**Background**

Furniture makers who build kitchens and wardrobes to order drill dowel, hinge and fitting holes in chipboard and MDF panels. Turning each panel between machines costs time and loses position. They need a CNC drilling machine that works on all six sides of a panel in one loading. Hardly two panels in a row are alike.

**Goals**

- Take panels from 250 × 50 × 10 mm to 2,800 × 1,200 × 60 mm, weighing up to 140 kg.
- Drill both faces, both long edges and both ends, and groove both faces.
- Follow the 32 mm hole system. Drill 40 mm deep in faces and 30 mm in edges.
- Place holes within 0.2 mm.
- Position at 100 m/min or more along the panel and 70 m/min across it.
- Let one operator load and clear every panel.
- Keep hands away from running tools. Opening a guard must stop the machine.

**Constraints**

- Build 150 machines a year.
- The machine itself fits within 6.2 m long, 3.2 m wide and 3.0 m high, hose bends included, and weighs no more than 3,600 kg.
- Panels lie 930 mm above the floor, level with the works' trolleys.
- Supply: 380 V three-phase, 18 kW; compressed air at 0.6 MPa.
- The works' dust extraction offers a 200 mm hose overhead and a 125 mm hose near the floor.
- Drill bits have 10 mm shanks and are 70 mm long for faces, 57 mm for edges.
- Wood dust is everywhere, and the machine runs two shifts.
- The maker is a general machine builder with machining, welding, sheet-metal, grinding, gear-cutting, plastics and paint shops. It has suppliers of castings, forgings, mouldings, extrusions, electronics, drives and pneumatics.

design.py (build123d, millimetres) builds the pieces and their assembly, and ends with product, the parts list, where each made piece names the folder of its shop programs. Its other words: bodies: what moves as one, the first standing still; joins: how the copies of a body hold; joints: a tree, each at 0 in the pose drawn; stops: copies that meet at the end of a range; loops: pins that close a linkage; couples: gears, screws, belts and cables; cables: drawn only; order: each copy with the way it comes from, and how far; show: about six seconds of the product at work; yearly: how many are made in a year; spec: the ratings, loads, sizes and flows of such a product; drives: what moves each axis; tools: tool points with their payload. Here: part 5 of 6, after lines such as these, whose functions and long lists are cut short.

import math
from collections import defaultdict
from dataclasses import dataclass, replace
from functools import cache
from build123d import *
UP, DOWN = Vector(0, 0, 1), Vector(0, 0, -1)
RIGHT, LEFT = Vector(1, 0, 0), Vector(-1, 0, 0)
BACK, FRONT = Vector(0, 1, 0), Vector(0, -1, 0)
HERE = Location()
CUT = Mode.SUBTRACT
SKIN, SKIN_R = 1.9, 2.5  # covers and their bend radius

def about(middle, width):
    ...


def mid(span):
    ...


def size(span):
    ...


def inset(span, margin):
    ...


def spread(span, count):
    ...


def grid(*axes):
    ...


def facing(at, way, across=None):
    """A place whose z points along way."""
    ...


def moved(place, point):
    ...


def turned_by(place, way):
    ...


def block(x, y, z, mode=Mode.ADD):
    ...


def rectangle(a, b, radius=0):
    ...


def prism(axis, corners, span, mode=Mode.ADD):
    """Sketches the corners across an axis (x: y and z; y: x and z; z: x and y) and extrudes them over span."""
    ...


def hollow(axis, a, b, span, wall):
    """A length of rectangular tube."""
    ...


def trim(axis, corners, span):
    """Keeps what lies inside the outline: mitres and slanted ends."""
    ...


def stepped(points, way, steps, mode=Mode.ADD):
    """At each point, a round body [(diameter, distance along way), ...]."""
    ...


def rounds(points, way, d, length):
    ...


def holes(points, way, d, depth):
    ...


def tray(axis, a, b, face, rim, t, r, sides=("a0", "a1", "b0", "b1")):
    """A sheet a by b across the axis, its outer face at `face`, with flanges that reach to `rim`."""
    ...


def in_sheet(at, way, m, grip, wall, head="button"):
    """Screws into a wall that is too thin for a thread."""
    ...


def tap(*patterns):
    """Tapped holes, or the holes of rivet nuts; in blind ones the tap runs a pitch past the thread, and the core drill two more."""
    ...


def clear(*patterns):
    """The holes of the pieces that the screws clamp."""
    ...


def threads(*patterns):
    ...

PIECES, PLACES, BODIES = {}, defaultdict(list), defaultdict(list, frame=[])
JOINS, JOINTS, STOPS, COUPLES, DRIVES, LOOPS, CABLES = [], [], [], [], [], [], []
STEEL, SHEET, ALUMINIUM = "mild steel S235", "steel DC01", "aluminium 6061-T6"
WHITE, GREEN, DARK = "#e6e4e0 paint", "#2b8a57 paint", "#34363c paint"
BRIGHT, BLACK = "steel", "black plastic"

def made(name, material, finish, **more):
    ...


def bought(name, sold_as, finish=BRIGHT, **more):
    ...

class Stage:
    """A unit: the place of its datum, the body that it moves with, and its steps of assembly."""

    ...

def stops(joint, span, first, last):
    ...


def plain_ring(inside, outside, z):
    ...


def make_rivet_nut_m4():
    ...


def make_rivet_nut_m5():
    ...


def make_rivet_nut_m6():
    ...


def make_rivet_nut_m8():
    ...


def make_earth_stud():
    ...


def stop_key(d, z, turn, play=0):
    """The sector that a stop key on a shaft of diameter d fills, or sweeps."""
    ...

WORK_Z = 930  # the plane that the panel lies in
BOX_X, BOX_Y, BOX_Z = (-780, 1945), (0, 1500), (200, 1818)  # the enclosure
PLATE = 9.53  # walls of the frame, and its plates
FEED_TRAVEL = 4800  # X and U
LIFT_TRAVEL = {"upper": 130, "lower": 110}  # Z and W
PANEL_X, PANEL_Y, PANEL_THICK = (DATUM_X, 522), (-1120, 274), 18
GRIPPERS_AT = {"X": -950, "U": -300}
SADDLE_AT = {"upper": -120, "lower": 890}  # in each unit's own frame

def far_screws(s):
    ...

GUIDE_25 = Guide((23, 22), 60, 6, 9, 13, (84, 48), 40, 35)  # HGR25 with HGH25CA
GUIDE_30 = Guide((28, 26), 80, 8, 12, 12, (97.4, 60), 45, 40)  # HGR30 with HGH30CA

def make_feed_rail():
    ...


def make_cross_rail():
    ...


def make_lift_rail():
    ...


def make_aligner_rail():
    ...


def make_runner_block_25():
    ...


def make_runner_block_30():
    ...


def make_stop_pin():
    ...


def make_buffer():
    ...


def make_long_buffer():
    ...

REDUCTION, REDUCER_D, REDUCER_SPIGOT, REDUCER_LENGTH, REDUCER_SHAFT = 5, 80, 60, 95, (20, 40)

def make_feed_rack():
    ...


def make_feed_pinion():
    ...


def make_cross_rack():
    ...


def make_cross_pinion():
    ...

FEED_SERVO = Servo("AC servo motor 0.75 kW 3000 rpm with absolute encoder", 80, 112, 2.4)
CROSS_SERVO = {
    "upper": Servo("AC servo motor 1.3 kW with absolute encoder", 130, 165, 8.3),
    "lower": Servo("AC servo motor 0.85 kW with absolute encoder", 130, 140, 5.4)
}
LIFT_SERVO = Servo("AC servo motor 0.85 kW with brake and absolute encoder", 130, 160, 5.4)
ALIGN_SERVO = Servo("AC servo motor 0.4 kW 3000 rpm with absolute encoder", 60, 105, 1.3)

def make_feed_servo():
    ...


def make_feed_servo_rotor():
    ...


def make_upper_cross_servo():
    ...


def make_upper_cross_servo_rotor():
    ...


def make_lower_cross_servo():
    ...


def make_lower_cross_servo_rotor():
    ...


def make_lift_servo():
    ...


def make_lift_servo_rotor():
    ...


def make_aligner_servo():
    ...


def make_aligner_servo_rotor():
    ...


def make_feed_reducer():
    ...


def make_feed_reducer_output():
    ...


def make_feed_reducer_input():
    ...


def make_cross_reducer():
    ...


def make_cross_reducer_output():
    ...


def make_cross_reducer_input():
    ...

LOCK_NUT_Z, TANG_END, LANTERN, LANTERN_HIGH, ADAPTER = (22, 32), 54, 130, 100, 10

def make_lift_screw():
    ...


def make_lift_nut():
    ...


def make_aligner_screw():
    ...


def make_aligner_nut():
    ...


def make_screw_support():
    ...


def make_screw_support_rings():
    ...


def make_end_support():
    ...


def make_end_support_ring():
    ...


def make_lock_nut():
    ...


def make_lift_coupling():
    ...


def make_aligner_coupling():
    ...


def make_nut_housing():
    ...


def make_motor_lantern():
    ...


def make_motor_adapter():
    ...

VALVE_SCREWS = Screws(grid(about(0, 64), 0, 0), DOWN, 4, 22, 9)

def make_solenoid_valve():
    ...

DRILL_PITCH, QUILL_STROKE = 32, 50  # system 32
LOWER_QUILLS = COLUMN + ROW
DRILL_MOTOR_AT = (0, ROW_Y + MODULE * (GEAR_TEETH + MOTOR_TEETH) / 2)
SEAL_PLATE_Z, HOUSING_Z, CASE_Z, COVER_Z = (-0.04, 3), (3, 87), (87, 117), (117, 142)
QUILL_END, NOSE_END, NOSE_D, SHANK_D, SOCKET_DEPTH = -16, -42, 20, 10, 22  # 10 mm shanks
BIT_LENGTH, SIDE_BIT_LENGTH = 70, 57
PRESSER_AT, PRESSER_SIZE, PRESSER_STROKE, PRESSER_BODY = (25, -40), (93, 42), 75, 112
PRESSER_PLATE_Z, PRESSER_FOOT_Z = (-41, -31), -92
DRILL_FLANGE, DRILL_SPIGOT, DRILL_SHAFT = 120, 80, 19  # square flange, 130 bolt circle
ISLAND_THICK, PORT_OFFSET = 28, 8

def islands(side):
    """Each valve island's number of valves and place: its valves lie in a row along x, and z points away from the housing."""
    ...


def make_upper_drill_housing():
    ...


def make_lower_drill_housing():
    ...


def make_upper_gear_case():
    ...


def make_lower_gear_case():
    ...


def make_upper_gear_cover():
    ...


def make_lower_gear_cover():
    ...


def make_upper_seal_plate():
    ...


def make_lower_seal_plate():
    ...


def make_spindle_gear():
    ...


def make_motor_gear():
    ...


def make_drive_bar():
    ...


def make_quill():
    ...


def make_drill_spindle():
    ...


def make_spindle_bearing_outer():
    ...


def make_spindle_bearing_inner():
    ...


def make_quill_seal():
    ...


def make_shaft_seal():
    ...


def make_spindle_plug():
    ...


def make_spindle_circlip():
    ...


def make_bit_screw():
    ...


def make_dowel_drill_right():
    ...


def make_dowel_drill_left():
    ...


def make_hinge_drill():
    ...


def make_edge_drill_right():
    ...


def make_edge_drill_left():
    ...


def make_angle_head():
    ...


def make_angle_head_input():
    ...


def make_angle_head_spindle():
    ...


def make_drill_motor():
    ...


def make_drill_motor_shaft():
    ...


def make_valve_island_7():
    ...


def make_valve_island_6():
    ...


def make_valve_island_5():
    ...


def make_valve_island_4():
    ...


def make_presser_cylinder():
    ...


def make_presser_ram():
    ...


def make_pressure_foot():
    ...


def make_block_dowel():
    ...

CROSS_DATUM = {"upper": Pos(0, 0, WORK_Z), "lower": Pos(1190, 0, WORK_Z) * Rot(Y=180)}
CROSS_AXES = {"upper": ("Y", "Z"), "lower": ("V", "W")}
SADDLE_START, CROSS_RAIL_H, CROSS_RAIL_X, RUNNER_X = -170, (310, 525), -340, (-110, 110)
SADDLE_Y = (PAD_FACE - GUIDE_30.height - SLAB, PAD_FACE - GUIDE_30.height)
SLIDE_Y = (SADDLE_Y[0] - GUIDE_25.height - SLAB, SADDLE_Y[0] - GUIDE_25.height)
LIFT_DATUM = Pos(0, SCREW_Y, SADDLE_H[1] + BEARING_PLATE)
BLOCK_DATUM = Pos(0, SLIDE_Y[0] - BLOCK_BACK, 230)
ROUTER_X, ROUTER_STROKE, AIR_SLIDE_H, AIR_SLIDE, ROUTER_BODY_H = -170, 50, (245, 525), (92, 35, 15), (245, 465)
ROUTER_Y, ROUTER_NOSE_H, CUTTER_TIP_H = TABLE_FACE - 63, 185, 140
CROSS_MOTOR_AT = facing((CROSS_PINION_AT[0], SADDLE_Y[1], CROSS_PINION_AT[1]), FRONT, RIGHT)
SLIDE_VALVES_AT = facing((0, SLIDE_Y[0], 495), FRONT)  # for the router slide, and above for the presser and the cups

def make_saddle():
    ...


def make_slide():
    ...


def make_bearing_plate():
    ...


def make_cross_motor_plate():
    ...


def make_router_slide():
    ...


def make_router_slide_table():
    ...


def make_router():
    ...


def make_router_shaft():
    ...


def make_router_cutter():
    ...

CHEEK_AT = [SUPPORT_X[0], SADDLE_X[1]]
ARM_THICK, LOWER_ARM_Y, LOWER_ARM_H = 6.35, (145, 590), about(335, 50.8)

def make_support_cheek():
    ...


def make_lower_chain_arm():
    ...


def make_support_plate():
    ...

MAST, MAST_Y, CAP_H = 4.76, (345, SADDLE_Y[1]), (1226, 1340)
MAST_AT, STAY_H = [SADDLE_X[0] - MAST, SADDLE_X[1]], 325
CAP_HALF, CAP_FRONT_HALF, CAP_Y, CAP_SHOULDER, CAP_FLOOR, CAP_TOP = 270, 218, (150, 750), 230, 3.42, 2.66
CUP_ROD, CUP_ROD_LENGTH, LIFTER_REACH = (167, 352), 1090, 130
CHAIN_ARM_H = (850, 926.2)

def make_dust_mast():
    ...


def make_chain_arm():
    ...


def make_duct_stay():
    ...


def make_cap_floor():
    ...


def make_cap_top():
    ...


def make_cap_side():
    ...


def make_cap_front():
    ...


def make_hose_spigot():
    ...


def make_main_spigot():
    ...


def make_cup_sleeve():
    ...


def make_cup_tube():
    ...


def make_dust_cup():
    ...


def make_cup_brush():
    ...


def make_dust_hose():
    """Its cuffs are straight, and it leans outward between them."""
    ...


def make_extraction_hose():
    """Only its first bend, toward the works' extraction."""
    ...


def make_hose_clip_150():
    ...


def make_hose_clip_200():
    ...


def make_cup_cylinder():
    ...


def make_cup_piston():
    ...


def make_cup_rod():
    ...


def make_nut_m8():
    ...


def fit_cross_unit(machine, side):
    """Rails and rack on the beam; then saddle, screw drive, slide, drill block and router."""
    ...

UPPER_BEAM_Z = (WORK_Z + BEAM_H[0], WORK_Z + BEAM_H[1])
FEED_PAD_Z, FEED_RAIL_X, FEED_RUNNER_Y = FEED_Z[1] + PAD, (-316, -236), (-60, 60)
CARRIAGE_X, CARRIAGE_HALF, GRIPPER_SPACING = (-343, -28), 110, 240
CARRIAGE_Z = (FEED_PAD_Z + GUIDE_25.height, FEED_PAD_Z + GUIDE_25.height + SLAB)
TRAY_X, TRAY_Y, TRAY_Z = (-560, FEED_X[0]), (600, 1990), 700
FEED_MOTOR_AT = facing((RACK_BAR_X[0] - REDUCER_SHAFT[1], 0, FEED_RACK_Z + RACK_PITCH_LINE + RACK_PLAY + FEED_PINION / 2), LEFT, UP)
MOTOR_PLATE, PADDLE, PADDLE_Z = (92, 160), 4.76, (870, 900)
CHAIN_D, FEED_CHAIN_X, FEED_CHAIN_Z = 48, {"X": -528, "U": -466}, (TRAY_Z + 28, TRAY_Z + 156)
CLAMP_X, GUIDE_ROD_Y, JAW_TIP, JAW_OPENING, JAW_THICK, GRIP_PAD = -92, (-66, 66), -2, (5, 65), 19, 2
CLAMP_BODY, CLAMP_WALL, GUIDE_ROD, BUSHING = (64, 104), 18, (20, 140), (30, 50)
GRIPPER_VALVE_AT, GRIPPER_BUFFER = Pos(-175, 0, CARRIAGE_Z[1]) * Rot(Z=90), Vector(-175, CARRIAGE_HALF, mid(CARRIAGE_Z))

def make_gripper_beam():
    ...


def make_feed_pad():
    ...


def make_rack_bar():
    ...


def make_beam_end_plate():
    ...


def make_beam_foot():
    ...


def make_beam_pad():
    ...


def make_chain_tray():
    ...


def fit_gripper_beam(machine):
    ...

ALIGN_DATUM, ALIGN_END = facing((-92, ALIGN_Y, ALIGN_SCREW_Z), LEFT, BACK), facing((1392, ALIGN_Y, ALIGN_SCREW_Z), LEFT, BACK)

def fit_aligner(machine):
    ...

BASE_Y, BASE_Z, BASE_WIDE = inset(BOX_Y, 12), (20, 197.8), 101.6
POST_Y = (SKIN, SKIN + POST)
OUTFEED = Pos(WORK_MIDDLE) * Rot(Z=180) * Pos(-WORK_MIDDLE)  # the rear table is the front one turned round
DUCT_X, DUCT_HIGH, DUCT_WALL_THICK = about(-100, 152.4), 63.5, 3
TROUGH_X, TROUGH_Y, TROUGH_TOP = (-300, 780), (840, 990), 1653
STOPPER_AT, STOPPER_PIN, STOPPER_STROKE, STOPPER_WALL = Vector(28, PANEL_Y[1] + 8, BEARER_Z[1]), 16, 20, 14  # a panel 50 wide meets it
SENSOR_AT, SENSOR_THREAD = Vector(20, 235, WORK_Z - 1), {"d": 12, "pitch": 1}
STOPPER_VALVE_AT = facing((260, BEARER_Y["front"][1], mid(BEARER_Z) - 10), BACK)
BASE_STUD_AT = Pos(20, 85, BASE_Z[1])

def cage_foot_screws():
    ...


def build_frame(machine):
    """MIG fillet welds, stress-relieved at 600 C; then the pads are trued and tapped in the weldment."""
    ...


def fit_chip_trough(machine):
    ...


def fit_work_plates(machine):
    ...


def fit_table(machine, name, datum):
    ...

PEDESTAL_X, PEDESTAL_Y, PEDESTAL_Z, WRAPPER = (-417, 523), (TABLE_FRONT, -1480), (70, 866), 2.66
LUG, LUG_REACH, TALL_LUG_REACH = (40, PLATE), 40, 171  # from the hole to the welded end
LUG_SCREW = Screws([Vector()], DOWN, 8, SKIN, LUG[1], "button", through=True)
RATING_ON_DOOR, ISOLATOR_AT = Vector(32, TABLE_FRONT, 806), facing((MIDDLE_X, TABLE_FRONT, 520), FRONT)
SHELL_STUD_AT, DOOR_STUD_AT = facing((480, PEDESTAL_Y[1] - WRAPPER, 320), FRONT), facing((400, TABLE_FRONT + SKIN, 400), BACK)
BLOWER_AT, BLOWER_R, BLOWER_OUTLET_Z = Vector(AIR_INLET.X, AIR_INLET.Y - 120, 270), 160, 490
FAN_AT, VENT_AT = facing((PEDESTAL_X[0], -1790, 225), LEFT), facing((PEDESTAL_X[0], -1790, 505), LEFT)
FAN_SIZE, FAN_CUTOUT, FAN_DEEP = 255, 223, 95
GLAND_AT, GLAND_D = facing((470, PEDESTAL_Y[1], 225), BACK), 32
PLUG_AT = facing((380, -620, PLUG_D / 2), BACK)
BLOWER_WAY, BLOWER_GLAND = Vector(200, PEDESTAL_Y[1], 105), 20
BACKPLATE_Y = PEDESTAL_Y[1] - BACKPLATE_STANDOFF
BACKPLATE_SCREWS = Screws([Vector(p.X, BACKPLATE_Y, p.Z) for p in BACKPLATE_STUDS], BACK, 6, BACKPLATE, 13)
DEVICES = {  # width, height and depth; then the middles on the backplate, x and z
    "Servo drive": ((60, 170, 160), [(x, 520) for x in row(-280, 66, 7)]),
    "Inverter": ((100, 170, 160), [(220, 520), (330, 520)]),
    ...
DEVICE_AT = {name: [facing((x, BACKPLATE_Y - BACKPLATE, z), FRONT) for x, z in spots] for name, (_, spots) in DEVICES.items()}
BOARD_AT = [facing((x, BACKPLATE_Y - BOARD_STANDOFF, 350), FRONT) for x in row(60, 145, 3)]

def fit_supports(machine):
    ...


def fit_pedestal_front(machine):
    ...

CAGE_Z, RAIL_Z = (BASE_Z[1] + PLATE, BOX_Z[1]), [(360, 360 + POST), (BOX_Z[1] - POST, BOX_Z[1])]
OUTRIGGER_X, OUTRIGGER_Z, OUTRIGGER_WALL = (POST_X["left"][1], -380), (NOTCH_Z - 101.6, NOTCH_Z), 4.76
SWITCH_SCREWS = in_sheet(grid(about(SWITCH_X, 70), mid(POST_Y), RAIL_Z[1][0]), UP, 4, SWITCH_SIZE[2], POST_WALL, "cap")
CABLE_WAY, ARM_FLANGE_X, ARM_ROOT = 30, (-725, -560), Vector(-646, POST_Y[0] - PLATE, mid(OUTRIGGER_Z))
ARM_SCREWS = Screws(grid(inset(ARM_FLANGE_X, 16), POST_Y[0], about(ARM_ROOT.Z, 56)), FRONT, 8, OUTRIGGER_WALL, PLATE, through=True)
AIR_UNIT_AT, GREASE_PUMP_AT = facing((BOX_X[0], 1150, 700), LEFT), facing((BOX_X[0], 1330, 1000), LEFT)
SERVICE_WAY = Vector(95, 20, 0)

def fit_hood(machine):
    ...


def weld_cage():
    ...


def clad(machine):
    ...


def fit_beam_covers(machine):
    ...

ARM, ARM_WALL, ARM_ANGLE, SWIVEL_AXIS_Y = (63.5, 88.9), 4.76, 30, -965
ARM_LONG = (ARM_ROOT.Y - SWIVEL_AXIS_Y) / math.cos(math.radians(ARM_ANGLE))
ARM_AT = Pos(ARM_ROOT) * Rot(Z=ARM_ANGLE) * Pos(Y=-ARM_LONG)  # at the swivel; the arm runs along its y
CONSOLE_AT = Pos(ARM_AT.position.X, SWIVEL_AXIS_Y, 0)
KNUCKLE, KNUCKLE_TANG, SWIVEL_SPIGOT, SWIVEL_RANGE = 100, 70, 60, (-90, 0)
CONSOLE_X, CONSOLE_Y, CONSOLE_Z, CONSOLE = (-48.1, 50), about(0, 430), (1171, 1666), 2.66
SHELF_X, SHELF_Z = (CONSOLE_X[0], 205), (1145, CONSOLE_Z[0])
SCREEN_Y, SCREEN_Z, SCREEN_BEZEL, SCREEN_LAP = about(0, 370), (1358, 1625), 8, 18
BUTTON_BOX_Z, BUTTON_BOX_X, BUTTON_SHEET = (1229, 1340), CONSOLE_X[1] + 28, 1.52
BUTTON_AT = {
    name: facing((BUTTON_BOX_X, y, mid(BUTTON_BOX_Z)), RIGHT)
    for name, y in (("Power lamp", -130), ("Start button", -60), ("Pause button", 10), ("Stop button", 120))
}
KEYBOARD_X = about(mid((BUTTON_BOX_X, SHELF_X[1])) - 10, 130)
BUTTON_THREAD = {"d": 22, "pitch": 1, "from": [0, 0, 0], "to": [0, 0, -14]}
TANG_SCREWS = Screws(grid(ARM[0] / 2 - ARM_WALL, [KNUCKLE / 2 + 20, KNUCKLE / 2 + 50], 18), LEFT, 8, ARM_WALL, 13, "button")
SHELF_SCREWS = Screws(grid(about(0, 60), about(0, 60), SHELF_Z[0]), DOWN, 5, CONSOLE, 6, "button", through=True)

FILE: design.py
SCREEN_SCREWS = in_sheet(grid(CONSOLE_X[1], inset(SCREEN_Y, 8), inset(SCREEN_Z, 8)), LEFT, 4, SCREEN_BEZEL, CONSOLE)
CONSOLE_LUGS = [
    facing((CONSOLE_X[0], y, z), LEFT, way) for y, way in zip(inset(CONSOLE_Y, CONSOLE + LUG_REACH), (BACK, FRONT)) for z in inset(CONSOLE_Z, 70)
]
SWIVEL = "support-arm swivel coupling with friction brake and stops, cable bore 40"


@made("Console arm", STEEL, WHITE)
def make_console_arm():
    slant = math.tan(math.radians(ARM_ANGLE)) * ARM[0] / 2
    with BuildPart() as part:
        hollow("y", about(0, ARM[0]), about(0, ARM[1]), (KNUCKLE / 2, ARM_LONG + slant), ARM_WALL)
        trim("z", [(-ARM[0] / 2, 0), (ARM[0] / 2, 0), (ARM[0] / 2, ARM_LONG - slant), (-ARM[0] / 2, ARM_LONG + slant)], about(0, ARM[1]))
        clear(TANG_SCREWS)
    return part.part


@made("Arm flange", STEEL, WHITE)
def make_arm_flange():
    with BuildPart() as part:
        prism("y", rectangle(ARM_FLANGE_X, OUTRIGGER_Z, 5), (ARM_ROOT.Y, POST_Y[0]))
        holes([ARM_ROOT], BACK, CABLE_WAY, PLATE)
        tap(ARM_SCREWS)
    return part.part


@bought("Swivel", SWIVEL, WHITE, grams=1900, threads=threads(TANG_SCREWS.placed(CONSOLE_AT.inverse() * ARM_AT)))
def make_swivel():
    z, turn = about(ARM_ROOT.Z, ARM[1]), Rot(Z=ARM_ANGLE)
    with BuildPart() as part:
        prism("z", [(*tuple(moved(turn, (x, y, 0)))[:2], r) for x, y, r in rectangle(about(0, KNUCKLE), about(0, KNUCKLE), 6)], z)
        with Locations(Pos(Z=ARM_ROOT.Z) * turn * Pos(Y=(KNUCKLE + KNUCKLE_TANG) / 2)):
            Box(ARM[0] - 2 * ARM_WALL, KNUCKLE_TANG, ARM[1] - 2 * ARM_WALL - 5)
        holes([Vector(0, 0, z[1])], DOWN, SWIVEL_SPIGOT + 0.06, ARM[1] - 8)
        holes([Vector(0, 0, ARM_ROOT.Z - 8)], turned_by(turn, BACK), 26, KNUCKLE + KNUCKLE_TANG)
        add(Rot(Z=SWIVEL_RANGE[0]) * stop_key(SWIVEL_SPIGOT, ARM_ROOT.Z + 26, 20 + size(SWIVEL_RANGE), 0.05), mode=CUT)
        tap(TANG_SCREWS.placed(CONSOLE_AT.inverse() * ARM_AT))
    return part.part


@bought("Swivel head", SWIVEL, WHITE, grams=500, threads=threads(SHELF_SCREWS))
def make_swivel_head():
    top = ARM_ROOT.Z + ARM[1] / 2
    with BuildPart() as part:
        prism("z", rectangle(about(0, 80), about(0, 80), 6), (top + 0.05, SHELF_Z[0]))
        rounds([Vector(0, 0, SHELF_Z[0])], DOWN, SWIVEL_SPIGOT, SHELF_Z[0] - ARM_ROOT.Z - 8)
        add(stop_key(SWIVEL_SPIGOT, ARM_ROOT.Z + 26, 20))
        holes([Vector(0, 0, SHELF_Z[0])], DOWN, 40, ARM[1])
        tap(SHELF_SCREWS)
    return part.part


@made("Keyboard shelf", SHEET, WHITE)
def make_keyboard_shelf():
    with BuildPart() as part:
        tray("z", SHELF_X, CONSOLE_Y, *SHELF_Z, CONSOLE, 3)
        holes([Vector(0, 0, SHELF_Z[0])], UP, 40, CONSOLE)
        clear(SHELF_SCREWS)
    return part.part


@made("Console case", SHEET, WHITE)
def make_console_case():
    with BuildPart() as part:
        tray("x", CONSOLE_Y, CONSOLE_Z, *CONSOLE_X[::-1], CONSOLE, 3, ("a0", "a1", "b1"))
        prism("x", rectangle(inset(SCREEN_Y, SCREEN_LAP), inset(SCREEN_Z, SCREEN_LAP), 3), CONSOLE_X, CUT)
        prism("x", rectangle(inset(SCREEN_Y, 20), inset(BUTTON_BOX_Z, 20), 6), CONSOLE_X, CUT)
        tap(SCREEN_SCREWS)
    return part.part


@made("Console back", SHEET, WHITE)
def make_console_back():
    with BuildPart() as part:
        prism("x", rectangle(CONSOLE_Y, CONSOLE_Z, 4), (CONSOLE_X[0] - SKIN, CONSOLE_X[0]))
        clear(LUG_SCREW.placed(*CONSOLE_LUGS))
    return part.part


@made("Button box", SHEET, "#25272b paint")
def make_button_box():
    with BuildPart() as part:
        tray("x", SCREEN_Y, BUTTON_BOX_Z, BUTTON_BOX_X, CONSOLE_X[1], BUTTON_SHEET, 2)
        holes([place.position for place in BUTTON_AT.values()], LEFT, 22.5, BUTTON_SHEET)
    return part.part


@bought("Panel PC", "industrial panel PC 15 inch, 24 V 45 W", "#8d7f7c paint", grams=3600)
def make_panel_pc():
    with BuildPart() as part:
        prism("x", rectangle(SCREEN_Y, SCREEN_Z, 4), (CONSOLE_X[1], CONSOLE_X[1] + SCREEN_BEZEL))
        block((CONSOLE_X[1] + SCREEN_BEZEL - 1, CONSOLE_X[1] + SCREEN_BEZEL), inset(SCREEN_Y, 24), inset(SCREEN_Z, 20), CUT)
        prism("x", rectangle(inset(SCREEN_Y, SCREEN_LAP + 1), inset(SCREEN_Z, SCREEN_LAP + 1), 3), (CONSOLE_X[1] - 55, CONSOLE_X[1]))
        clear(SCREEN_SCREWS)
    return part.part


@bought("Keyboard", "industrial keyboard 350 x 130, USB", "#b9bab6 plastic", grams=520)
def make_keyboard():
    floor = SHELF_Z[0] + CONSOLE
    with BuildPart() as part:
        prism("z", rectangle(KEYBOARD_X, about(0, 350), 5), (floor, floor + 20))
        for keys in spread(inset(KEYBOARD_X, 22), 5):
            block(about(keys, 17), about(0, 325), (floor, floor + 27))
    return part.part


def pilot_device(head):
    with BuildPart() as part:
        stepped([Vector()], UP, [(20, -42), (20, -14), (22, -14), (22, 0), (29, 0), (29, 5), *head])
    return part.part


@bought("Power lamp", "pilot lamp 22, green, 24 V", "#35e08a plastic", grams=20, threads=[{"male": True, **BUTTON_THREAD}])
def make_power_lamp():
    return pilot_device([(24, 5), (22, 12), (12, 15)])


@bought("Start button", "push button 22, green, 24 V 3 A", "#2b8a57 plastic", grams=30, threads=[{"male": True, **BUTTON_THREAD}])
def make_start_button():
    return pilot_device([(29, 10), (23, 10), (23, 12)])


@bought("Pause button", "push button 22, black, 24 V 3 A", BLACK, grams=30, threads=[{"male": True, **BUTTON_THREAD}])
def make_pause_button():
    return pilot_device([(29, 10), (23, 10), (23, 12)])


@bought(
    "Stop button", "emergency stop button 22, two break contacts, 24 V 3 A", "#c0202a plastic", grams=60, threads=[{"male": True, **BUTTON_THREAD}]
)
def make_stop_button():
    return pilot_device([(22, 5), (22, 18), (40, 18), (40, 26), (28, 32)])


@bought("Button nut", "ring nut M22x1", BLACK, grams=3, threads=[{"male": False, **BUTTON_THREAD, "to": [0, 0, 6]}])
def make_button_nut():
    return plain_ring(22, 29, (0, 6))


def fit_console(machine):
    arm = Stage("console arm")
    arm.put("Console arm", ARM_AT, FRONT, 20, weld=arm.put("Arm flange"))
    machine.group(arm, FRONT, 30)
    machine.screw(ARM_SCREWS, then=[BACK * 60])
    unit, welded = Stage("console", CONSOLE_AT, "console"), Stage("console weldment", CONSOLE_AT, "console")
    case = welded.put("Console case", travel=20, weld=welded.put("Keyboard shelf"))
    welded.put("Button box", HERE, RIGHT, 20, weld=case)
    welded.put("Panel lug", CONSOLE_LUGS, LEFT, 20, weld=case)
    unit.group(welded)
    unit.rivet("Console case", SCREEN_SCREWS)
    body, head = unit.unit([("Swivel", "frame"), ("Swivel head", "console")], HERE, DOWN, 20)
    unit.screw(SHELF_SCREWS, then=[UP * 140, LEFT * 120])
    for name, place in BUTTON_AT.items():
        unit.put(name, place, RIGHT, 50)
    unit.put("Button nut", [place * Pos(Z=-BUTTON_SHEET - 6) for place in BUTTON_AT.values()], LEFT, 50)
    unit.put("Panel PC", HERE, RIGHT, 60)
    unit.screw(SCREEN_SCREWS)
    unit.put("Keyboard", travel=30, glue="Keyboard shelf-1")  # on self-adhesive hook-and-loop tape
    unit.put("Console back", HERE, LEFT, 20)
    unit.screw(LUG_SCREW.placed(*CONSOLE_LUGS))
    machine.group(unit, turned_by(ARM_AT, FRONT), KNUCKLE_TANG + 10)
    machine.screw(TANG_SCREWS.placed(ARM_AT))
    unit.joint("console", "hinge", "frame", (0, 0, ARM_ROOT.Z), UP, SWIVEL_RANGE, holds_by=[head, body])
    stops("console", SWIVEL_RANGE, [head, body], [head, body])


# ======== Cables and air lines

LEAD_D = {"power": 11, "encoder": 7, "valves": 9, "signal": 5, "air": 8}
EARTH_LEAD, AIR_LINE, GREASE_LINE = "#9bbf2a plastic", "blue plastic", "#c9a23a plastic"
PIPES_AND_CHAINS = []
DUCT_LANES = iter(grid(spread(inset(DUCT_X, 12), 11), 0, spread((BASE_Z[1] + 16, BASE_Z[1] + DUCT_HIGH - 12), 4)))
BOARD_TERMINALS = [moved(place, (0, -38, 10)) for place in BOARD_AT]


def on(body, *points, datum=HERE):
    return [(body, moved(datum, p)) for p in points]


def headings(route):
    spots = [p for _, p in route]
    return [(after - before).normalized() for before, after in zip(spots[:1] + spots, spots[1:] + spots[-1:])]


def cable(d, route, finish="black rubber"):
    through = [[body, [round(v, 1) for v in p], [round(v, 3) for v in way]] for (body, p), way in zip(route, headings(route))]
    kind = PIPES_AND_CHAINS if finish in (AIR_LINE, GREASE_LINE, BLACK) else CABLES
    kind.append({"d": d, "finish": finish, "through": through})


def terminal(name, n=0, way=0):
    """A terminal on a device's face, and the point that its lead leaves straight to."""
    _, high, deep = DEVICES[name][0]
    spot = moved(DEVICE_AT[name][n], (0, 16 - high / 2 + 12 * way, deep))
    return on("frame", spot, Vector(spot.X, BACKPLATE_Y - 215, spot.Z))


def board_terminal(n, x=0):
    spot = BOARD_TERMINALS[n] + RIGHT * x
    return on("frame", spot, Vector(spot.X, BACKPLATE_Y - 120, spot.Z))


def link(d, start, end, finish="black rubber"):
    cable(d, start + end[::-1], finish)


def through_duct(start):
    lane = next(DUCT_LANES)
    return start + on("frame", *[lane + BACK * y for y in (BACKPLATE_Y - 160, PEDESTAL_Y[1] - 40, PEDESTAL_Y[1] + 40, -60, 40, 125)])


def plug(body, place, servo, kind):
    """The way into a servo's power plug, or the encoder plug behind it."""
    spot = servo.plug + DOWN * 26 * (kind == "power")
    return on(body, spot + BACK * 50, spot, datum=place)


def u_turn(start, ahead, high):
    radius = high / 2
    arc = [Vector(start) + (ahead * math.sin(a) + UP * (1 - math.cos(a))) * radius for a in spread((0, math.pi), 5)]
    return on("frame", arc[0] - ahead * radius / 4, *arc, arc[-1] - ahead * radius / 4)


def feed_chain_way(axis):
    """It lies in the tray, turns at half the gripper's stroke and comes back to the paddle."""
    x, y, (low, high) = FEED_CHAIN_X[axis], GRIPPERS_AT[axis], FEED_CHAIN_Z
    turn = (FEED_TRAVEL + GRIPPER_SPACING) / 4 + (y + mid(BOX_Y)) / 2 + 100
    towed = on(axis, (x, y + 300, high), (x, y + MOTOR_PLATE[1] / 2 + PADDLE, high))
    return on("frame", (x, TRAY_Y[0] + 30, low)) + u_turn((x, turn, low), BACK, high - low) + towed


UPPER_SADDLE, LOWER_SADDLE = (CROSS_DATUM[side] * Pos(X=SADDLE_AT[side]) for side in ("upper", "lower"))
UPPER_CHAIN = on("frame", *[(x, mid(TROUGH_Y), z) for x, z in ((580, 1528), (780, 1528), (900, 1528), (948, 1563), (742, 1640), (463, 1725))])
UPPER_CHAIN += on("Y", *[(MAST_AT[0] + ARM_THICK + x, TROUGH_Y[0], mid(CHAIN_ARM_H)) for x in (420, 90, 0)], datum=UPPER_SADDLE)
LOWER_CHAIN_Y, LOWER_CHAIN_Z = LOWER_ARM_Y[0] + CHAIN_D / 2, (30, WORK_Z - mid(LOWER_ARM_H))
LOWER_CHAIN = on("frame", (940, LOWER_CHAIN_Y, LOWER_CHAIN_Z[0])) + u_turn((380, LOWER_CHAIN_Y, LOWER_CHAIN_Z[0]), LEFT, size(LOWER_CHAIN_Z))
LOWER_CHAIN += on("V", *[(CHEEK_AT[0] + x, LOWER_CHAIN_Y, mid(LOWER_ARM_H)) for x in (60, 0)], datum=LOWER_SADDLE)


def in_chain(way, lane, across):
    """Nine lanes lie round a drag chain's middle; the leads leave it at its last link."""
    turn = math.tau * lane / 9
    return [
        (body, p + (across * math.cos(turn) + ahead.cross(across) * math.sin(turn)) * CHAIN_D / 3)
        for (body, p), ahead in zip(way[:-1], headings(way))
    ]


def feed_chain(axis, lane):
    x, low = FEED_CHAIN_X[axis] + 9 * lane - 14, FEED_CHAIN_Z[0]
    return on("frame", (x, 330, 480), (x, TRAY_Y[0] - 90, low - 10)) + in_chain(feed_chain_way(axis), 2 * lane, RIGHT)


def riser(lane):
    """Up the left wall."""
    return on("frame", *[Vector(p) + Vector(9 * lane, 5 * lane, 0) for p in ((-330, 150, 250), (-680, 130, 430), (-740, 420, 640), (-740, 620, 900))])


def upper_chain(lane):
    y, z = TROUGH_Y[0] + 28 + 13 * lane, UPPER_BEAM_Z[1] + 25
    fixed = on("frame", (-740 + 9 * lane, 700, 1480), (-600, y, z + 35), (TROUGH_X[0], y, z), (400, y, z))
    over_arm = on("Y", (MAST_AT[0] + 40, y - 60, CHAIN_ARM_H[1] + 20), (MAST_AT[0] + 70, y - 80, 990), (-80, y - 90, 1010), datum=UPPER_SADDLE)
    return riser(lane) + fixed + in_chain(UPPER_CHAIN, lane, BACK) + over_arm


def lower_chain(lane):
    y = 130 + 12 * lane
    under_arm = on("V", (CHEEK_AT[0] + 25, y, LOWER_ARM_H[1] + 50), (-140, y + 20, 560), (-20, y + 110, 620), datum=LOWER_SADDLE)
    return on(
        "frame", (-130, y / 2 + 95, 130), (-60, y + 90, 40), (200, y + 100, 20), (940, y + 100, 20), (1010, y + 50, 28)
    ) + in_chain(LOWER_CHAIN, lane, BACK) + under_arm


def wire_cross_unit(side, chain, drives, n):
    cross, lift = CROSS_AXES[side]
    saddle = CROSS_DATUM[side] * Pos(X=SADDLE_AT[side])
    slide = saddle * Pos(Z=LIFT_TRAVEL[side] - LIFT_TRAVEL["upper"])
    over = lambda body, x, datum: on(body, (x, 560, 940 if side == "upper" else 625), datum=datum)
    lanes = iter(range(8))
    for way, kind in enumerate(("power", "encoder")):
        motor = plug(cross, saddle * CROSS_MOTOR_AT * Pos(Z=REDUCER_LENGTH), CROSS_SERVO[side], kind)
        cable(
            LEAD_D[kind],
            through_duct(
                terminal("Servo drive", drives[0], way)
            ) + chain(next(lanes)) + over(cross, -200, saddle) + on(cross, (-310, 560, 620), datum=saddle) + motor
        )
        motor = plug(cross, saddle * LIFT_DATUM * Pos(Z=LANTERN_HIGH), LIFT_SERVO, kind)
        around = [] if side == "upper" else on(cross, (110, 620, 630), (110, 700, 720), (70, 800, 800), datum=saddle)
        cable(LEAD_D[kind], through_duct(terminal("Servo drive", drives[1], way)) + chain(next(lanes)) + around + motor)
    box = (DRILL_MOTOR_AT[0] + DRILL_FLANGE / 2 + 20, DRILL_MOTOR_AT[1], COVER_Z[1] + 185)
    cable(
        LEAD_D["power"],
        through_duct(terminal("Motor starter", n)) + chain(next(lanes)) + over(cross, 130, saddle) + on(
            lift, Vector(box) + UP * 50, box, datum=slide * BLOCK_DATUM
        )
    )
    box = Vector(ROUTER_X, ROUTER_Y - 61, ROUTER_BODY_H[1] - 15)
    cable(
        LEAD_D["power"],
        through_duct(terminal("Inverter", n)) + chain(next(lanes)) + over(cross, -130, saddle) + on(
            f"{side} router slide", box + UP * 90, box, datum=slide
        )
    )
    valves = moved(SLIDE_VALVES_AT, (0, 0, ISLAND_THICK if side == "upper" else VALVE_SCREWS.grip))
    for kind, start in (("valves", through_duct(board_terminal(n))), ("air", air_supply(n))):
        finish, shift = (AIR_LINE, 20) if kind == "air" else ("black rubber", 0)
        way_in = chain(next(lanes))[4 * (kind == "air" and side == "upper") :]
        cable(
            LEAD_D[kind],
            start + way_in + over(cross, -90, saddle) + on(lift, valves + Vector(shift - 50, -14, 60), valves + RIGHT * shift, datum=slide), finish
        )
        first, second = (slide * BLOCK_DATUM * place for _, place in islands(side))
        down = on(lift, valves + RIGHT * shift, (-100, 605, 440), datum=slide)
        cable(LEAD_D[kind] - 2, down + on(lift, (shift - 40, 70, 15), (shift - 40, 34, 15), datum=first), finish)
        cable(
            LEAD_D[kind] - 2,
            on(lift, (40 + shift, 34, 15), (40 + shift, 115, 15), datum=first) + on(lift, (shift - 30, 115, 15), (shift - 30, 34, 15), datum=second),
            finish
        )
    if side == "upper":
        pipe_upper_head(valves)
    for x in (-10, 10):
        cable(
            6,
            on(
                lift, valves + Vector(x, 0, 10), valves + Vector(x - 60, -10, 70), (ROUTER_X + x, SLIDE_Y[0] - 12, AIR_SLIDE_H[1] + 40),
                (ROUTER_X + x, SLIDE_Y[0] - 12, AIR_SLIDE_H[1]), datum=slide
            ),
            AIR_LINE
        )


def pipe_upper_head(valves):
    """Two lines each to the presser and to the cups' cylinders."""
    presser = moved(BLOCK_DATUM, (PRESSER_AT[0] + PRESSER_SIZE[0] / 2, PRESSER_AT[1], -16))
    for way in (-1, 1):
        port = presser + BACK * 8 * way
        down = [valves + Vector(30 + 8 * way, 0, -15), (110, 603, 470), (167, port.Y, 400), (167, port.Y, 228), port + RIGHT * 65, port]
        cable(6, on("Z", *down, datum=UPPER_SADDLE), AIR_LINE)
        for x, high in ((112, 22), (124, 160)):
            port = Vector(way * CUP_ROD[0], CUP_ROD[1] + 14, CAP_H[1] + high)
            up = on("Z", valves + Vector(way * x / 4, 0, 22), (way * x, 598, 640), datum=UPPER_SADDLE)
            over_cap = [(way * x, y, h) for y, h in ((600, 1050), (CAP_Y[1] + 25, 1200), (CAP_Y[1] + 25, 1340), (680, 1380))]
            cable(6, up + on("Y", *over_cap, port + BACK * 80, port, datum=UPPER_SADDLE), AIR_LINE)


def lay_grease_lines():
    """One line to each saddle and gripper; the branches to their other blocks and nuts are left out"""
    nipple = Vector(RUNNER_X[1] + GUIDE_30.runner[0] / 2, SADDLE_Y[1] + 9, CROSS_RAIL_H[1])
    behind_saddle = [nipple + Vector(18, 0, 110), nipple + Vector(18, 0, 20), nipple]
    ways = [
        on("frame", (-745, 745, 900)) + upper_chain(8)[4:] + on("Y", nipple + Vector(10, 20, 400), *behind_saddle, datum=UPPER_SADDLE),
        on(
            "frame", (-745, 640, 580), (-690, 190, 440), (-200, 180, 250)
        ) + lower_chain(8) + on("V", (170, 630, 622), *behind_saddle, datum=LOWER_SADDLE),
    ]
    for axis, y in GRIPPERS_AT.items():
        nipple = Vector(FEED_RAIL_X[0], y + FEED_RUNNER_Y[1] + GUIDE_25.runner[0] / 2, FEED_PAD_Z + 30)
        over_rack = on(axis, (-430, y + 140, 940), (-340, y + 135, 930), nipple + BACK * 22, nipple)
        ways.append(on("frame", (-745, 700, 580), (-660, 420, 520)) + feed_chain(axis, 4)[1:] + over_rack)
    for n, way in enumerate(ways):
        hole = moved(GREASE_PUMP_AT, SERVICE_WAY + Vector(5 * n - 7.5, -3, 0))
        outlet = moved(GREASE_PUMP_AT, (52.5, 10 * n - 5, 60))
        cable(4, on("frame", outlet, hole + LEFT * 35, hole, hole + RIGHT * 25) + way, GREASE_LINE)


def air_supply(n):
    """From the air unit through the wall."""
    hole = moved(AIR_UNIT_AT, SERVICE_WAY + RIGHT * 6 * (n - 1))
    start = on("frame", moved(AIR_UNIT_AT, (50, 10 * n - 10, 45)), hole + LEFT * 35, hole, hole + RIGHT * 25)
    return start + on("frame", *([(-745, 720, 800)], [(-745, 640, 560), (-690, 180, 420), (-200, 170, 240)], [(-745, 700, 560), (-660, 420, 500)])[n])


def lay_cables():
    gland, isolator = GLAND_AT.position, moved(ISOLATOR_AT, (0, 0, -80))
    outside = on(
        "frame", PLUG_AT.position, PLUG_AT.position + FRONT * 70, (450, -880, 20), (540, -1150, 22), (600, -1330, 120), (520, -1370, 215),
        gland + BACK * 45, gland, gland + FRONT * 70
    )
    cable(20, outside + on("frame", (400, -1780, 330), isolator + Vector(15, 70, 0), isolator + RIGHT * 15))
    link(6, outside + on("frame", gland + Vector(-20, -130, 0)), terminal("Earth bar"), EARTH_LEAD)  # the supply cable's earth core
    link(6, terminal("Earth bar", 0, 2), on("frame", BACKPLATE_SCREWS.at[2] + FRONT * 8, BACKPLATE_SCREWS.at[2] + FRONT * 90), EARTH_LEAD)
    for stud in (SHELL_STUD_AT, DOOR_STUD_AT):
        link(6, terminal("Earth bar", 0, 1), on("frame", moved(stud, (0, 0, 16)), moved(stud, (0, 0, 110))), EARTH_LEAD)
    cable(
        6, through_duct(terminal("Earth bar", 0, 1)) + on("frame", *[moved(BASE_STUD_AT, p) for p in ((-150, 80, 30), (-25, 40, 50), (0, 0, 16))]),
        EARTH_LEAD
    )
    link(16, on("frame", isolator + LEFT * 15, isolator + Vector(-15, 70, 0)), terminal("Breaker"))
    link(12, terminal("Breaker", 0, 1), terminal("Contactor"))
    link(6, terminal("Breaker", 0, 2), terminal("Power supply"))
    for n in range(len(DEVICE_AT["Motor starter"])):
        link(12, terminal("Motor starter", n - 1, 1) if n else terminal("Contactor", 0, 1), terminal("Motor starter", n, 1))
        link(4, board_terminal(2, 10 + 10 * n), terminal("Motor starter", n, 2))
    link(4, board_terminal(1, 20), board_terminal(0, 20))
    powered = [("Contactor", 0), ("Inverter", 1), ("Inverter", 0), *[("Servo drive", n) for n in range(6, -1, -1)]]
    for (before, m), (name, n) in zip(powered, powered[1:]):
        link(12, terminal(before, m, 2), terminal(name, n, 2))
    bus = [("Controller", 0), *powered[:0:-1]]
    for (before, m), (name, n) in zip(bus, bus[1:]):
        link(5, terminal(before, m, 3), terminal(name, n, 4), "#2b8a57 plastic")
    link(5, terminal("Power supply", 0, 1), terminal("Controller"))
    link(5, terminal("Power supply", 0, 2), terminal("Safety relay"))
    link(4, terminal("Safety relay", 0, 1), terminal("Contactor", 0, 2))
    link(4, terminal("Power supply", 0, 3), on("frame", moved(FAN_AT, (0, 100, -FAN_DEEP)), moved(FAN_AT, (0, 100, -FAN_DEEP - 35))))
    for n in range(len(BOARD_AT)):
        link(5, terminal("Power supply", 0, 3), board_terminal(n, -50))
        link(5, terminal("Controller", 0, 1), board_terminal(n, -30), "#8a8d90 plastic")
    cable(
        9,
        terminal("Motor starter", 2) + on(
            "frame", (200, -1700, 140), *[BLOWER_WAY + BACK * y for y in (-90, -25, 10, 45, 80)], BLOWER_AT + Vector(-150, -130, 0),
            BLOWER_AT + Vector(-150, -75, 0)
        )
    )

    for n, axis in enumerate(GRIPPERS_AT):
        place = Pos(Y=GRIPPERS_AT[axis])
        for way, kind in enumerate(("power", "encoder")):
            cable(
                LEAD_D[kind],
                through_duct(terminal("Servo drive", n, way)) + feed_chain(axis, way) + plug(
                    axis, place * FEED_MOTOR_AT * Pos(Z=REDUCER_LENGTH), FEED_SERVO, kind
                )
            )
        valve = moved(GRIPPER_VALVE_AT, (0, 0, 0))
        over = lambda z, y, high: on(
            axis, (-430, 150, z), (-330, 130, z + 15), valve + Vector(-10, y + 30, 55), valve + Vector(0, y, high), datum=place
        )
        cable(LEAD_D["signal"], through_duct(board_terminal(2, -10 * n)) + feed_chain(axis, 2) + over(950, 55, 30))
        cable(LEAD_D["air"], air_supply(2) + feed_chain(axis, 3)[1:] + over(965, 15, 22), AIR_LINE)
        for z in (-25, 15 - CLAMP_BODY[1]):
            cable(
                6,
                on(
                    axis, valve + Vector(0, -38, 12), valve + Vector(5, -125, 12), (CLAMP_X - 70, -135, CARRIAGE_Z[0] - 20),
                    (CLAMP_X - 65, -20, CARRIAGE_Z[0] + z), (CLAMP_X - CLAMP_BODY[0] / 2, 0, CARRIAGE_Z[0] + z), datum=place
                ),
                AIR_LINE
            )
    wire_cross_unit("upper", upper_chain, (2, 3), 0)
    wire_cross_unit("lower", lower_chain, (4, 5), 1)
    for way in (UPPER_CHAIN, LOWER_CHAIN, *map(feed_chain_way, GRIPPERS_AT)):
        cable(CHAIN_D, way, BLACK)
    for way, kind in enumerate(("power", "encoder")):
        motor = plug("frame", ALIGN_DATUM * Pos(Z=LANTERN_HIGH + ADAPTER), ALIGN_SERVO, kind)
        cable(
            LEAD_D[kind] - 2,
            through_duct(terminal("Servo drive", 6, way)) + riser(8 + way) + on(
                "frame", (-655, 740, 1090), (-520, 770, 1120), (-380, 880, 1090)
            ) + on("frame", motor[1][1] + Vector(-45, 0, -14), motor[1][1])
        )
    over_chain = on("frame", (-120, 160, 400), (-110, 200, 680))
    cable(LEAD_D["signal"], through_duct(terminal("Controller", 0, 2)) + over_chain + on("frame", SENSOR_AT + DOWN * 180, SENSOR_AT + DOWN * 58))
    valve = moved(STOPPER_VALVE_AT, (55, 0, 30))
    cable(LEAD_D["signal"], through_duct(board_terminal(2, 40)) + over_chain + on("frame", (240, 215, 720), valve + Vector(0, 40, -60), valve))
    cable(
        6,
        air_supply(1) + over_chain + on(
            "frame", (200, 220, 720), STOPPER_VALVE_AT.position + Vector(0, 50, -70), STOPPER_VALVE_AT.position + BACK * 22
        ),
        AIR_LINE
    )
    for x, z in ((-20, -18), (-8, -48)):
        port = STOPPER_AT + Vector(22.5, 0, z)
        cable(6, on("frame", STOPPER_VALVE_AT.position + Vector(x, 22, 0), port + Vector(150, -40, -20), port + RIGHT * 50, port), AIR_LINE)
    lay_grease_lines()
    switch = Vector(SWITCH_SCREWS.at[0].X - 9, mid(POST_Y), RAIL_Z[1][0] - 7)
    cable(
        LEAD_D["signal"],
        through_duct(terminal("Safety relay", 0, 2)) + riser(-1) + on(
            "frame", (-745, 300, 1600), (-640, 90, 1730), switch + Vector(-80, 10, -10), switch
        )
    )
    for place, side, start in ((AIR_UNIT_AT, 50, terminal("Controller", 0, 2)), (GREASE_PUMP_AT, 52.5, terminal("Power supply", 0, 2))):
        hole = moved(place, SERVICE_WAY + BACK * 6)
        cable(
            LEAD_D["signal"],
            through_duct(start) + riser(-1)[:3] + on(
                "frame", hole + Vector(30, -150, -20), hole + RIGHT * 20, hole + LEFT * 20, moved(place, (side, 20, 25))
            )
        )
    screen, stop_button = Vector(CONSOLE_X[1] - 55, 0, mid(SCREEN_Z)), moved(BUTTON_AT["Stop button"], (0, 0, -42))
    ends = [
        (terminal("Power supply", 0, 3), screen + BACK * 30), (terminal("Controller", 0, 3), screen), (terminal("Safety relay", 0, 2), stop_button)
    ]
    for n, (start, end) in enumerate(ends):
        lane = UP * 7 * (n - 1)
        in_arm = on(
            "frame", ARM_ROOT + Vector(-40, 210, -120), *[ARM_ROOT + BACK * y + lane for y in (130, 90, 0)]
        ) + on("frame", *[Vector(0, y, -8) + lane for y in (ARM_LONG - 80, 200, 30, 5)], datum=ARM_AT)
        cable(
            6,
            through_duct(start) + riser(-1)[:2] + on("frame", (-720, 200, 800)) + in_arm + on(
                "console", (0, 7 * (n - 1), SHELF_Z[0] - 30), (0, 7 * (n - 1), SHELF_Z[1] + 10), end + Vector(-25, 0, -30), end, datum=CONSOLE_AT
            )
        )
    for name in list(BUTTON_AT)[:3]:
        back = moved(BUTTON_AT[name], (0, 0, -42))
        end = ends[0][1] if name == "Power lamp" else screen + Vector(0, back.Y / 2, -40)
        cable(4, on("console", back, back + LEFT * 40, screen + Vector(-25, back.Y / 2, -60), end + Vector(-20, 0, -8), end, datum=CONSOLE_AT))
    back = Vector(KEYBOARD_X[0], 70, mid(SHELF_Z))
    cable(
        4,
        on(
            "console", back, back + LEFT * 35, back + Vector(-65, 0, 35), screen + Vector(-25, back.Y, -130), screen + Vector(0, back.Y, -90),
            datum=CONSOLE_AT
        )
    )


# ======== The panel, and the cycle that drills it

BORE_DEPTH, SHOW_QUILLS = 12, (6, 7, 8)  # the first three of the row
TIP_H = BLOCK_DATUM.position.Z + NOSE_END + SOCKET_DEPTH - BIT_LENGTH
CYCLE = [{"feed": 450, "Y": 280, "V": -40}, {"feed": 850, "Y": 400, "V": 40}]  # two sets of holes

PLUNGE = {
    "Z": TIP_H - QUILL_STROKE - PANEL_THICK + BORE_DEPTH - 0.5,
    "W": TIP_H + LIFT_TRAVEL["lower"] - LIFT_TRAVEL["upper"] - QUILL_STROKE + BORE_DEPTH - 0.5
}


def drilled_spots(side):
    cross = CROSS_AXES[side][0]
    blocks = [(Pos(Y=-stop["feed"]) * CROSS_DATUM[side] * Pos(X=SADDLE_AT[side] + stop[cross]) * BLOCK_DATUM) for stop in CYCLE]
    spots = [moved(place, (*LOWER_QUILLS[n - 1], 0)) for place in blocks for n in SHOW_QUILLS]
    return [Vector(p.X, p.Y, WORK_Z + PANEL_THICK * (side == "upper")) for p in spots]


@bought("Panel", "furniture panel 1394 x 540 x 18", "#b9a081 paint", material="MDF", grams=9500, prop=True)
def make_panel():
    with BuildPart() as part:
        block(PANEL_X, PANEL_Y, (WORK_Z, WORK_Z + PANEL_THICK))
        holes(drilled_spots("upper"), DOWN, 8.2, BORE_DEPTH)
        holes(drilled_spots("lower"), UP, 8.2, BORE_DEPTH)
    return part.part


def drilling_cycle():
    tools = {f"{side} quill {n}": QUILL_STROKE for side in CROSS_AXES for n in SHOW_QUILLS}
    feed = lambda mm: dict.fromkeys(("X", "U", "panel"), mm)
    spin = lambda turns: {f"{side} drill motor": -360 * turns for side in CROSS_AXES}  # the right-hand bits turn clockwise
    foot = BLOCK_DATUM.position.Z + PRESSER_FOOT_Z - PLUNGE["Z"] - PANEL_THICK
    show = [{"move": {"stopper": STOPPER_STROKE, "A": 450}, "seconds": 0.7}]
    for n, stop in enumerate(CYCLE):
        show += [
            {"move": {**feed(stop["feed"]), "Y": stop["Y"], "V": stop["V"], **tools}, "seconds": 1},
            {"move": {**PLUNGE, "presser": foot, **spin(2 * n + 1)}, "seconds": 0.7},
            {"move": {"Z": 0, "W": 0, "presser": 0, **spin(2 * n + 2)}, "seconds": 0.5},
        ]
    return show + [{"move": {**feed(0), "Y": 0, "V": 0, **dict.fromkeys(tools, 0)}, "seconds": 1}, {"move": {"stopper": 0, "A": 0}, "seconds": 0.6}]


# ======== The whole machine

machine = Stage("machine")
build_frame(machine)
fit_cross_unit(machine, "lower")
fit_chip_trough(machine)
fit_work_plates(machine)
fit_aligner(machine)
fit_cross_unit(machine, "upper")
machine.group(weld_cage(), UP, 1900)
machine.screw(cage_foot_screws(), far_screws(cage_foot_screws()))
clad(machine)
air_hose = fit_supports(machine)
fit_gripper_beam(machine)
JOINS.append([air_hose, fit_table(machine, "infeed", HERE), "press"])
fit_table(machine, "outfeed", OUTFEED)
fit_beam_covers(machine)
fit_pedestal_front(machine)
fit_hood(machine)
fit_console(machine)
machine.put("Panel", HERE, FRONT, 2400, "panel")
machine.joint("panel", "slide", "frame", (mid(PANEL_X), mid(PANEL_Y), WORK_Z), BACK, (0, 4700), loose=True, after={"stopper": STOPPER_STROKE})
machine.put("Mains plug", PLUG_AT, RIGHT, 200)
lay_cables()

if __name__ == "__main__":
    assembly = Compound(children=[
        *[place * make_rivet_nut_m4() for place in PLACES["Rivet nut M4"]],  # Rivet nut M4
        *[place * make_rivet_nut_m5() for place in PLACES["Rivet nut M5"]],  # Rivet nut M5
        *[place * make_rivet_nut_m6() for place in PLACES["Rivet nut M6"]],  # Rivet nut M6
        *[place * make_rivet_nut_m8() for place in PLACES["Rivet nut M8"]],  # Rivet nut M8
        *[place * make_earth_stud() for place in PLACES["Earth stud"]],  # Earth stud
        *[place * make_feed_rail() for place in PLACES["Feed rail"]],  # Feed rail
        *[place * make_cross_rail() for place in PLACES["Cross rail"]],  # Cross rail
        *[place * make_lift_rail() for place in PLACES["Lift rail"]],  # Lift rail
        *[place * make_aligner_rail() for place in PLACES["Aligner rail"]],  # Aligner rail
        *[place * make_runner_block_25() for place in PLACES["Runner block 25"]],  # Runner block 25
        *[place * make_runner_block_30() for place in PLACES["Runner block 30"]],  # Runner block 30
        *[place * make_stop_pin() for place in PLACES["Stop pin"]],  # Stop pin
        *[place * make_buffer() for place in PLACES["Buffer"]],  # Buffer
        *[place * make_long_buffer() for place in PLACES["Long buffer"]],  # Long buffer
        *[place * make_feed_rack() for place in PLACES["Feed rack"]],  # Feed rack
        *[place * make_feed_pinion() for place in PLACES["Feed pinion"]],  # Feed pinion
        *[place * make_cross_rack() for place in PLACES["Cross rack"]],  # Cross rack
        *[place * make_cross_pinion() for place in PLACES["Cross pinion"]],  # Cross pinion
        *[place * make_feed_servo() for place in PLACES["Feed servo"]],  # Feed servo
        *[place * make_feed_servo_rotor() for place in PLACES["Feed servo rotor"]],  # Feed servo rotor
        *[place * make_upper_cross_servo() for place in PLACES["Upper cross servo"]],  # Upper cross servo
        *[place * make_upper_cross_servo_rotor() for place in PLACES["Upper cross servo rotor"]],  # Upper cross servo rotor
        *[place * make_lower_cross_servo() for place in PLACES["Lower cross servo"]],  # Lower cross servo
        *[place * make_lower_cross_servo_rotor() for place in PLACES["Lower cross servo rotor"]],  # Lower cross servo rotor
        *[place * make_lift_servo() for place in PLACES["Lift servo"]],  # Lift servo
        *[place * make_lift_servo_rotor() for place in PLACES["Lift servo rotor"]],  # Lift servo rotor
        *[place * make_aligner_servo() for place in PLACES["Aligner servo"]],  # Aligner servo
        *[place * make_aligner_servo_rotor() for place in PLACES["Aligner servo rotor"]],  # Aligner servo rotor
        *[place * make_feed_reducer() for place in PLACES["Feed reducer"]],  # Feed reducer
        *[place * make_feed_reducer_output() for place in PLACES["Feed reducer output"]],  # Feed reducer output
        *[place * make_feed_reducer_input() for place in PLACES["Feed reducer input"]],  # Feed reducer input
        *[place * make_cross_reducer() for place in PLACES["Cross reducer"]],  # Cross reducer
        *[place * make_cross_reducer_output() for place in PLACES["Cross reducer output"]],  # Cross reducer output
        *[place * make_cross_reducer_input() for place in PLACES["Cross reducer input"]],  # Cross reducer input
        *[place * make_lift_screw() for place in PLACES["Lift screw"]],  # Lift screw
        *[place * make_lift_nut() for place in PLACES["Lift nut"]],  # Lift nut
        *[place * make_aligner_screw() for place in PLACES["Aligner screw"]],  # Aligner screw
        *[place * make_aligner_nut() for place in PLACES["Aligner nut"]],  # Aligner nut
        *[place * make_screw_support() for place in PLACES["Screw support"]],  # Screw support
        *[place * make_screw_support_rings() for place in PLACES["Screw support rings"]],  # Screw support rings
        *[place * make_end_support() for place in PLACES["End support"]],  # End support
        *[place * make_end_support_ring() for place in PLACES["End support ring"]],  # End support ring
        *[place * make_lock_nut() for place in PLACES["Lock nut"]],  # Lock nut
        *[place * make_lift_coupling() for place in PLACES["Lift coupling"]],  # Lift coupling
        *[place * make_aligner_coupling() for place in PLACES["Aligner coupling"]],  # Aligner coupling
        *[place * make_nut_housing() for place in PLACES["Nut housing"]],  # Nut housing
        *[place * make_motor_lantern() for place in PLACES["Motor lantern"]],  # Motor lantern
        *[place * make_motor_adapter() for place in PLACES["Motor adapter"]],  # Motor adapter
        *[place * make_solenoid_valve() for place in PLACES["Solenoid valve"]],  # Solenoid valve
        *[place * make_upper_drill_housing() for place in PLACES["Upper drill housing"]],  # Upper drill housing
        *[place * make_lower_drill_housing() for place in PLACES["Lower drill housing"]],  # Lower drill housing
        *[place * make_upper_gear_case() for place in PLACES["Upper gear case"]],  # Upper gear case
        *[place * make_lower_gear_case() for place in PLACES["Lower gear case"]],  # Lower gear case
        *[place * make_upper_gear_cover() for place in PLACES["Upper gear cover"]],  # Upper gear cover
        *[place * make_lower_gear_cover() for place in PLACES["Lower gear cover"]],  # Lower gear cover
        *[place * make_upper_seal_plate() for place in PLACES["Upper seal plate"]],  # Upper seal plate
        *[place * make_lower_seal_plate() for place in PLACES["Lower seal plate"]],  # Lower seal plate
        *[place * make_spindle_gear() for place in PLACES["Spindle gear"]],  # Spindle gear
        *[place * make_motor_gear() for place in PLACES["Motor gear"]],  # Motor gear
        *[place * make_drive_bar() for place in PLACES["Drive bar"]],  # Drive bar
        *[place * make_quill() for place in PLACES["Quill"]],  # Quill
        *[place * make_drill_spindle() for place in PLACES["Drill spindle"]],  # Drill spindle
        *[place * make_spindle_bearing_outer() for place in PLACES["Spindle bearing outer"]],  # Spindle bearing outer
        *[place * make_spindle_bearing_inner() for place in PLACES["Spindle bearing inner"]],  # Spindle bearing inner
        *[place * make_quill_seal() for place in PLACES["Quill seal"]],  # Quill seal
        *[place * make_shaft_seal() for place in PLACES["Shaft seal"]],  # Shaft seal
        *[place * make_spindle_plug() for place in PLACES["Spindle plug"]],  # Spindle plug
        *[place * make_spindle_circlip() for place in PLACES["Spindle circlip"]],  # Spindle circlip
        *[place * make_bit_screw() for place in PLACES["Bit screw"]],  # Bit screw
        *[place * make_dowel_drill_right() for place in PLACES["Dowel drill right"]],  # Dowel drill right
        *[place * make_dowel_drill_left() for place in PLACES["Dowel drill left"]],  # Dowel drill left
        *[place * make_hinge_drill() for place in PLACES["Hinge drill"]],  # Hinge drill
        *[place * make_edge_drill_right() for place in PLACES["Edge drill right"]],  # Edge drill right
        *[place * make_edge_drill_left() for place in PLACES["Edge drill left"]],  # Edge drill left
        *[place * make_angle_head() for place in PLACES["Angle head"]],  # Angle head
        *[place * make_angle_head_input() for place in PLACES["Angle head input"]],  # Angle head input
        *[place * make_angle_head_spindle() for place in PLACES["Angle head spindle"]],  # Angle head spindle
        *[place * make_drill_motor() for place in PLACES["Drill motor"]],  # Drill motor
        *[place * make_drill_motor_shaft() for place in PLACES["Drill motor shaft"]],  # Drill motor shaft
        *[place * make_valve_island_7() for place in PLACES["Valve island 7"]],  # Valve island 7
        *[place * make_valve_island_6() for place in PLACES["Valve island 6"]],  # Valve island 6
        *[place * make_valve_island_5() for place in PLACES["Valve island 5"]],  # Valve island 5
        *[place * make_valve_island_4() for place in PLACES["Valve island 4"]],  # Valve island 4
        *[place * make_presser_cylinder() for place in PLACES["Presser cylinder"]],  # Presser cylinder
        *[place * make_presser_ram() for place in PLACES["Presser ram"]],  # Presser ram
        *[place * make_pressure_foot() for place in PLACES["Pressure foot"]],  # Pressure foot
        *[place * make_block_dowel() for place in PLACES["Block dowel"]],  # Block dowel
        *[place * make_saddle() for place in PLACES["Saddle"]],  # Saddle
        *[place * make_slide() for place in PLACES["Slide"]],  # Slide
        *[place * make_bearing_plate() for place in PLACES["Bearing plate"]],  # Bearing plate
        *[place * make_cross_motor_plate() for place in PLACES["Cross motor plate"]],  # Cross motor plate
        *[place * make_router_slide() for place in PLACES["Router slide"]],  # Router slide
        *[place * make_router_slide_table() for place in PLACES["Router slide table"]],  # Router slide table
        *[place * make_router() for place in PLACES["Router"]],  # Router
        *[place * make_router_shaft() for place in PLACES["Router shaft"]],  # Router shaft
        *[place * make_router_cutter() for place in PLACES["Router cutter"]],  # Router cutter
        *[place * make_support_cheek() for place in PLACES["Support cheek"]],  # Support cheek
        *[place * make_lower_chain_arm() for place in PLACES["Lower chain arm"]],  # Lower chain arm
        *[place * make_support_plate() for place in PLACES["Support plate"]],  # Support plate
        *[place * make_dust_mast() for place in PLACES["Dust mast"]],  # Dust mast
        *[place * make_chain_arm() for place in PLACES["Chain arm"]],  # Chain arm
        *[place * make_duct_stay() for place in PLACES["Duct stay"]],  # Duct stay
        *[place * make_cap_floor() for place in PLACES["Cap floor"]],  # Cap floor
        *[place * make_cap_top() for place in PLACES["Cap top"]],  # Cap top
        *[place * make_cap_side() for place in PLACES["Cap side"]],  # Cap side
        *[place * make_cap_front() for place in PLACES["Cap front"]],  # Cap front
        *[place * make_hose_spigot() for place in PLACES["Hose spigot"]],  # Hose spigot
        *[place * make_main_spigot() for place in PLACES["Main spigot"]],  # Main spigot
        *[place * make_cup_sleeve() for place in PLACES["Cup sleeve"]],  # Cup sleeve
        *[place * make_cup_tube() for place in PLACES["Cup tube"]],  # Cup tube
        *[place * make_dust_cup() for place in PLACES["Dust cup"]],  # Dust cup
        *[place * make_cup_brush() for place in PLACES["Cup brush"]],  # Cup brush
        *[place * make_dust_hose() for place in PLACES["Dust hose"]],  # Dust hose
        *[place * make_extraction_hose() for place in PLACES["Extraction hose"]],  # Extraction hose
        *[place * make_hose_clip_150() for place in PLACES["Hose clip 150"]],  # Hose clip 150
        *[place * make_hose_clip_200() for place in PLACES["Hose clip 200"]],  # Hose clip 200
        *[place * make_cup_cylinder() for place in PLACES["Cup cylinder"]],  # Cup cylinder
        *[place * make_cup_piston() for place in PLACES["Cup piston"]],  # Cup piston
        *[place * make_cup_rod() for place in PLACES["Cup rod"]],  # Cup rod
        *[place * make_nut_m8() for place in PLACES["Nut M8"]],  # Nut M8
        *[place * make_gripper_beam() for place in PLACES["Gripper beam"]],  # Gripper beam
        *[place * make_feed_pad() for place in PLACES["Feed pad"]],  # Feed pad
        *[place * make_rack_bar() for place in PLACES["Rack bar"]],  # Rack bar
        *[place * make_beam_end_plate() for place in PLACES["Beam end plate"]],  # Beam end plate
        *[place * make_beam_foot() for place in PLACES["Beam foot"]],  # Beam foot
        *[place * make_beam_pad() for place in PLACES["Beam pad"]],  # Beam pad
        *[place * make_chain_tray() for place in PLACES["Chain tray"]],  # Chain tray
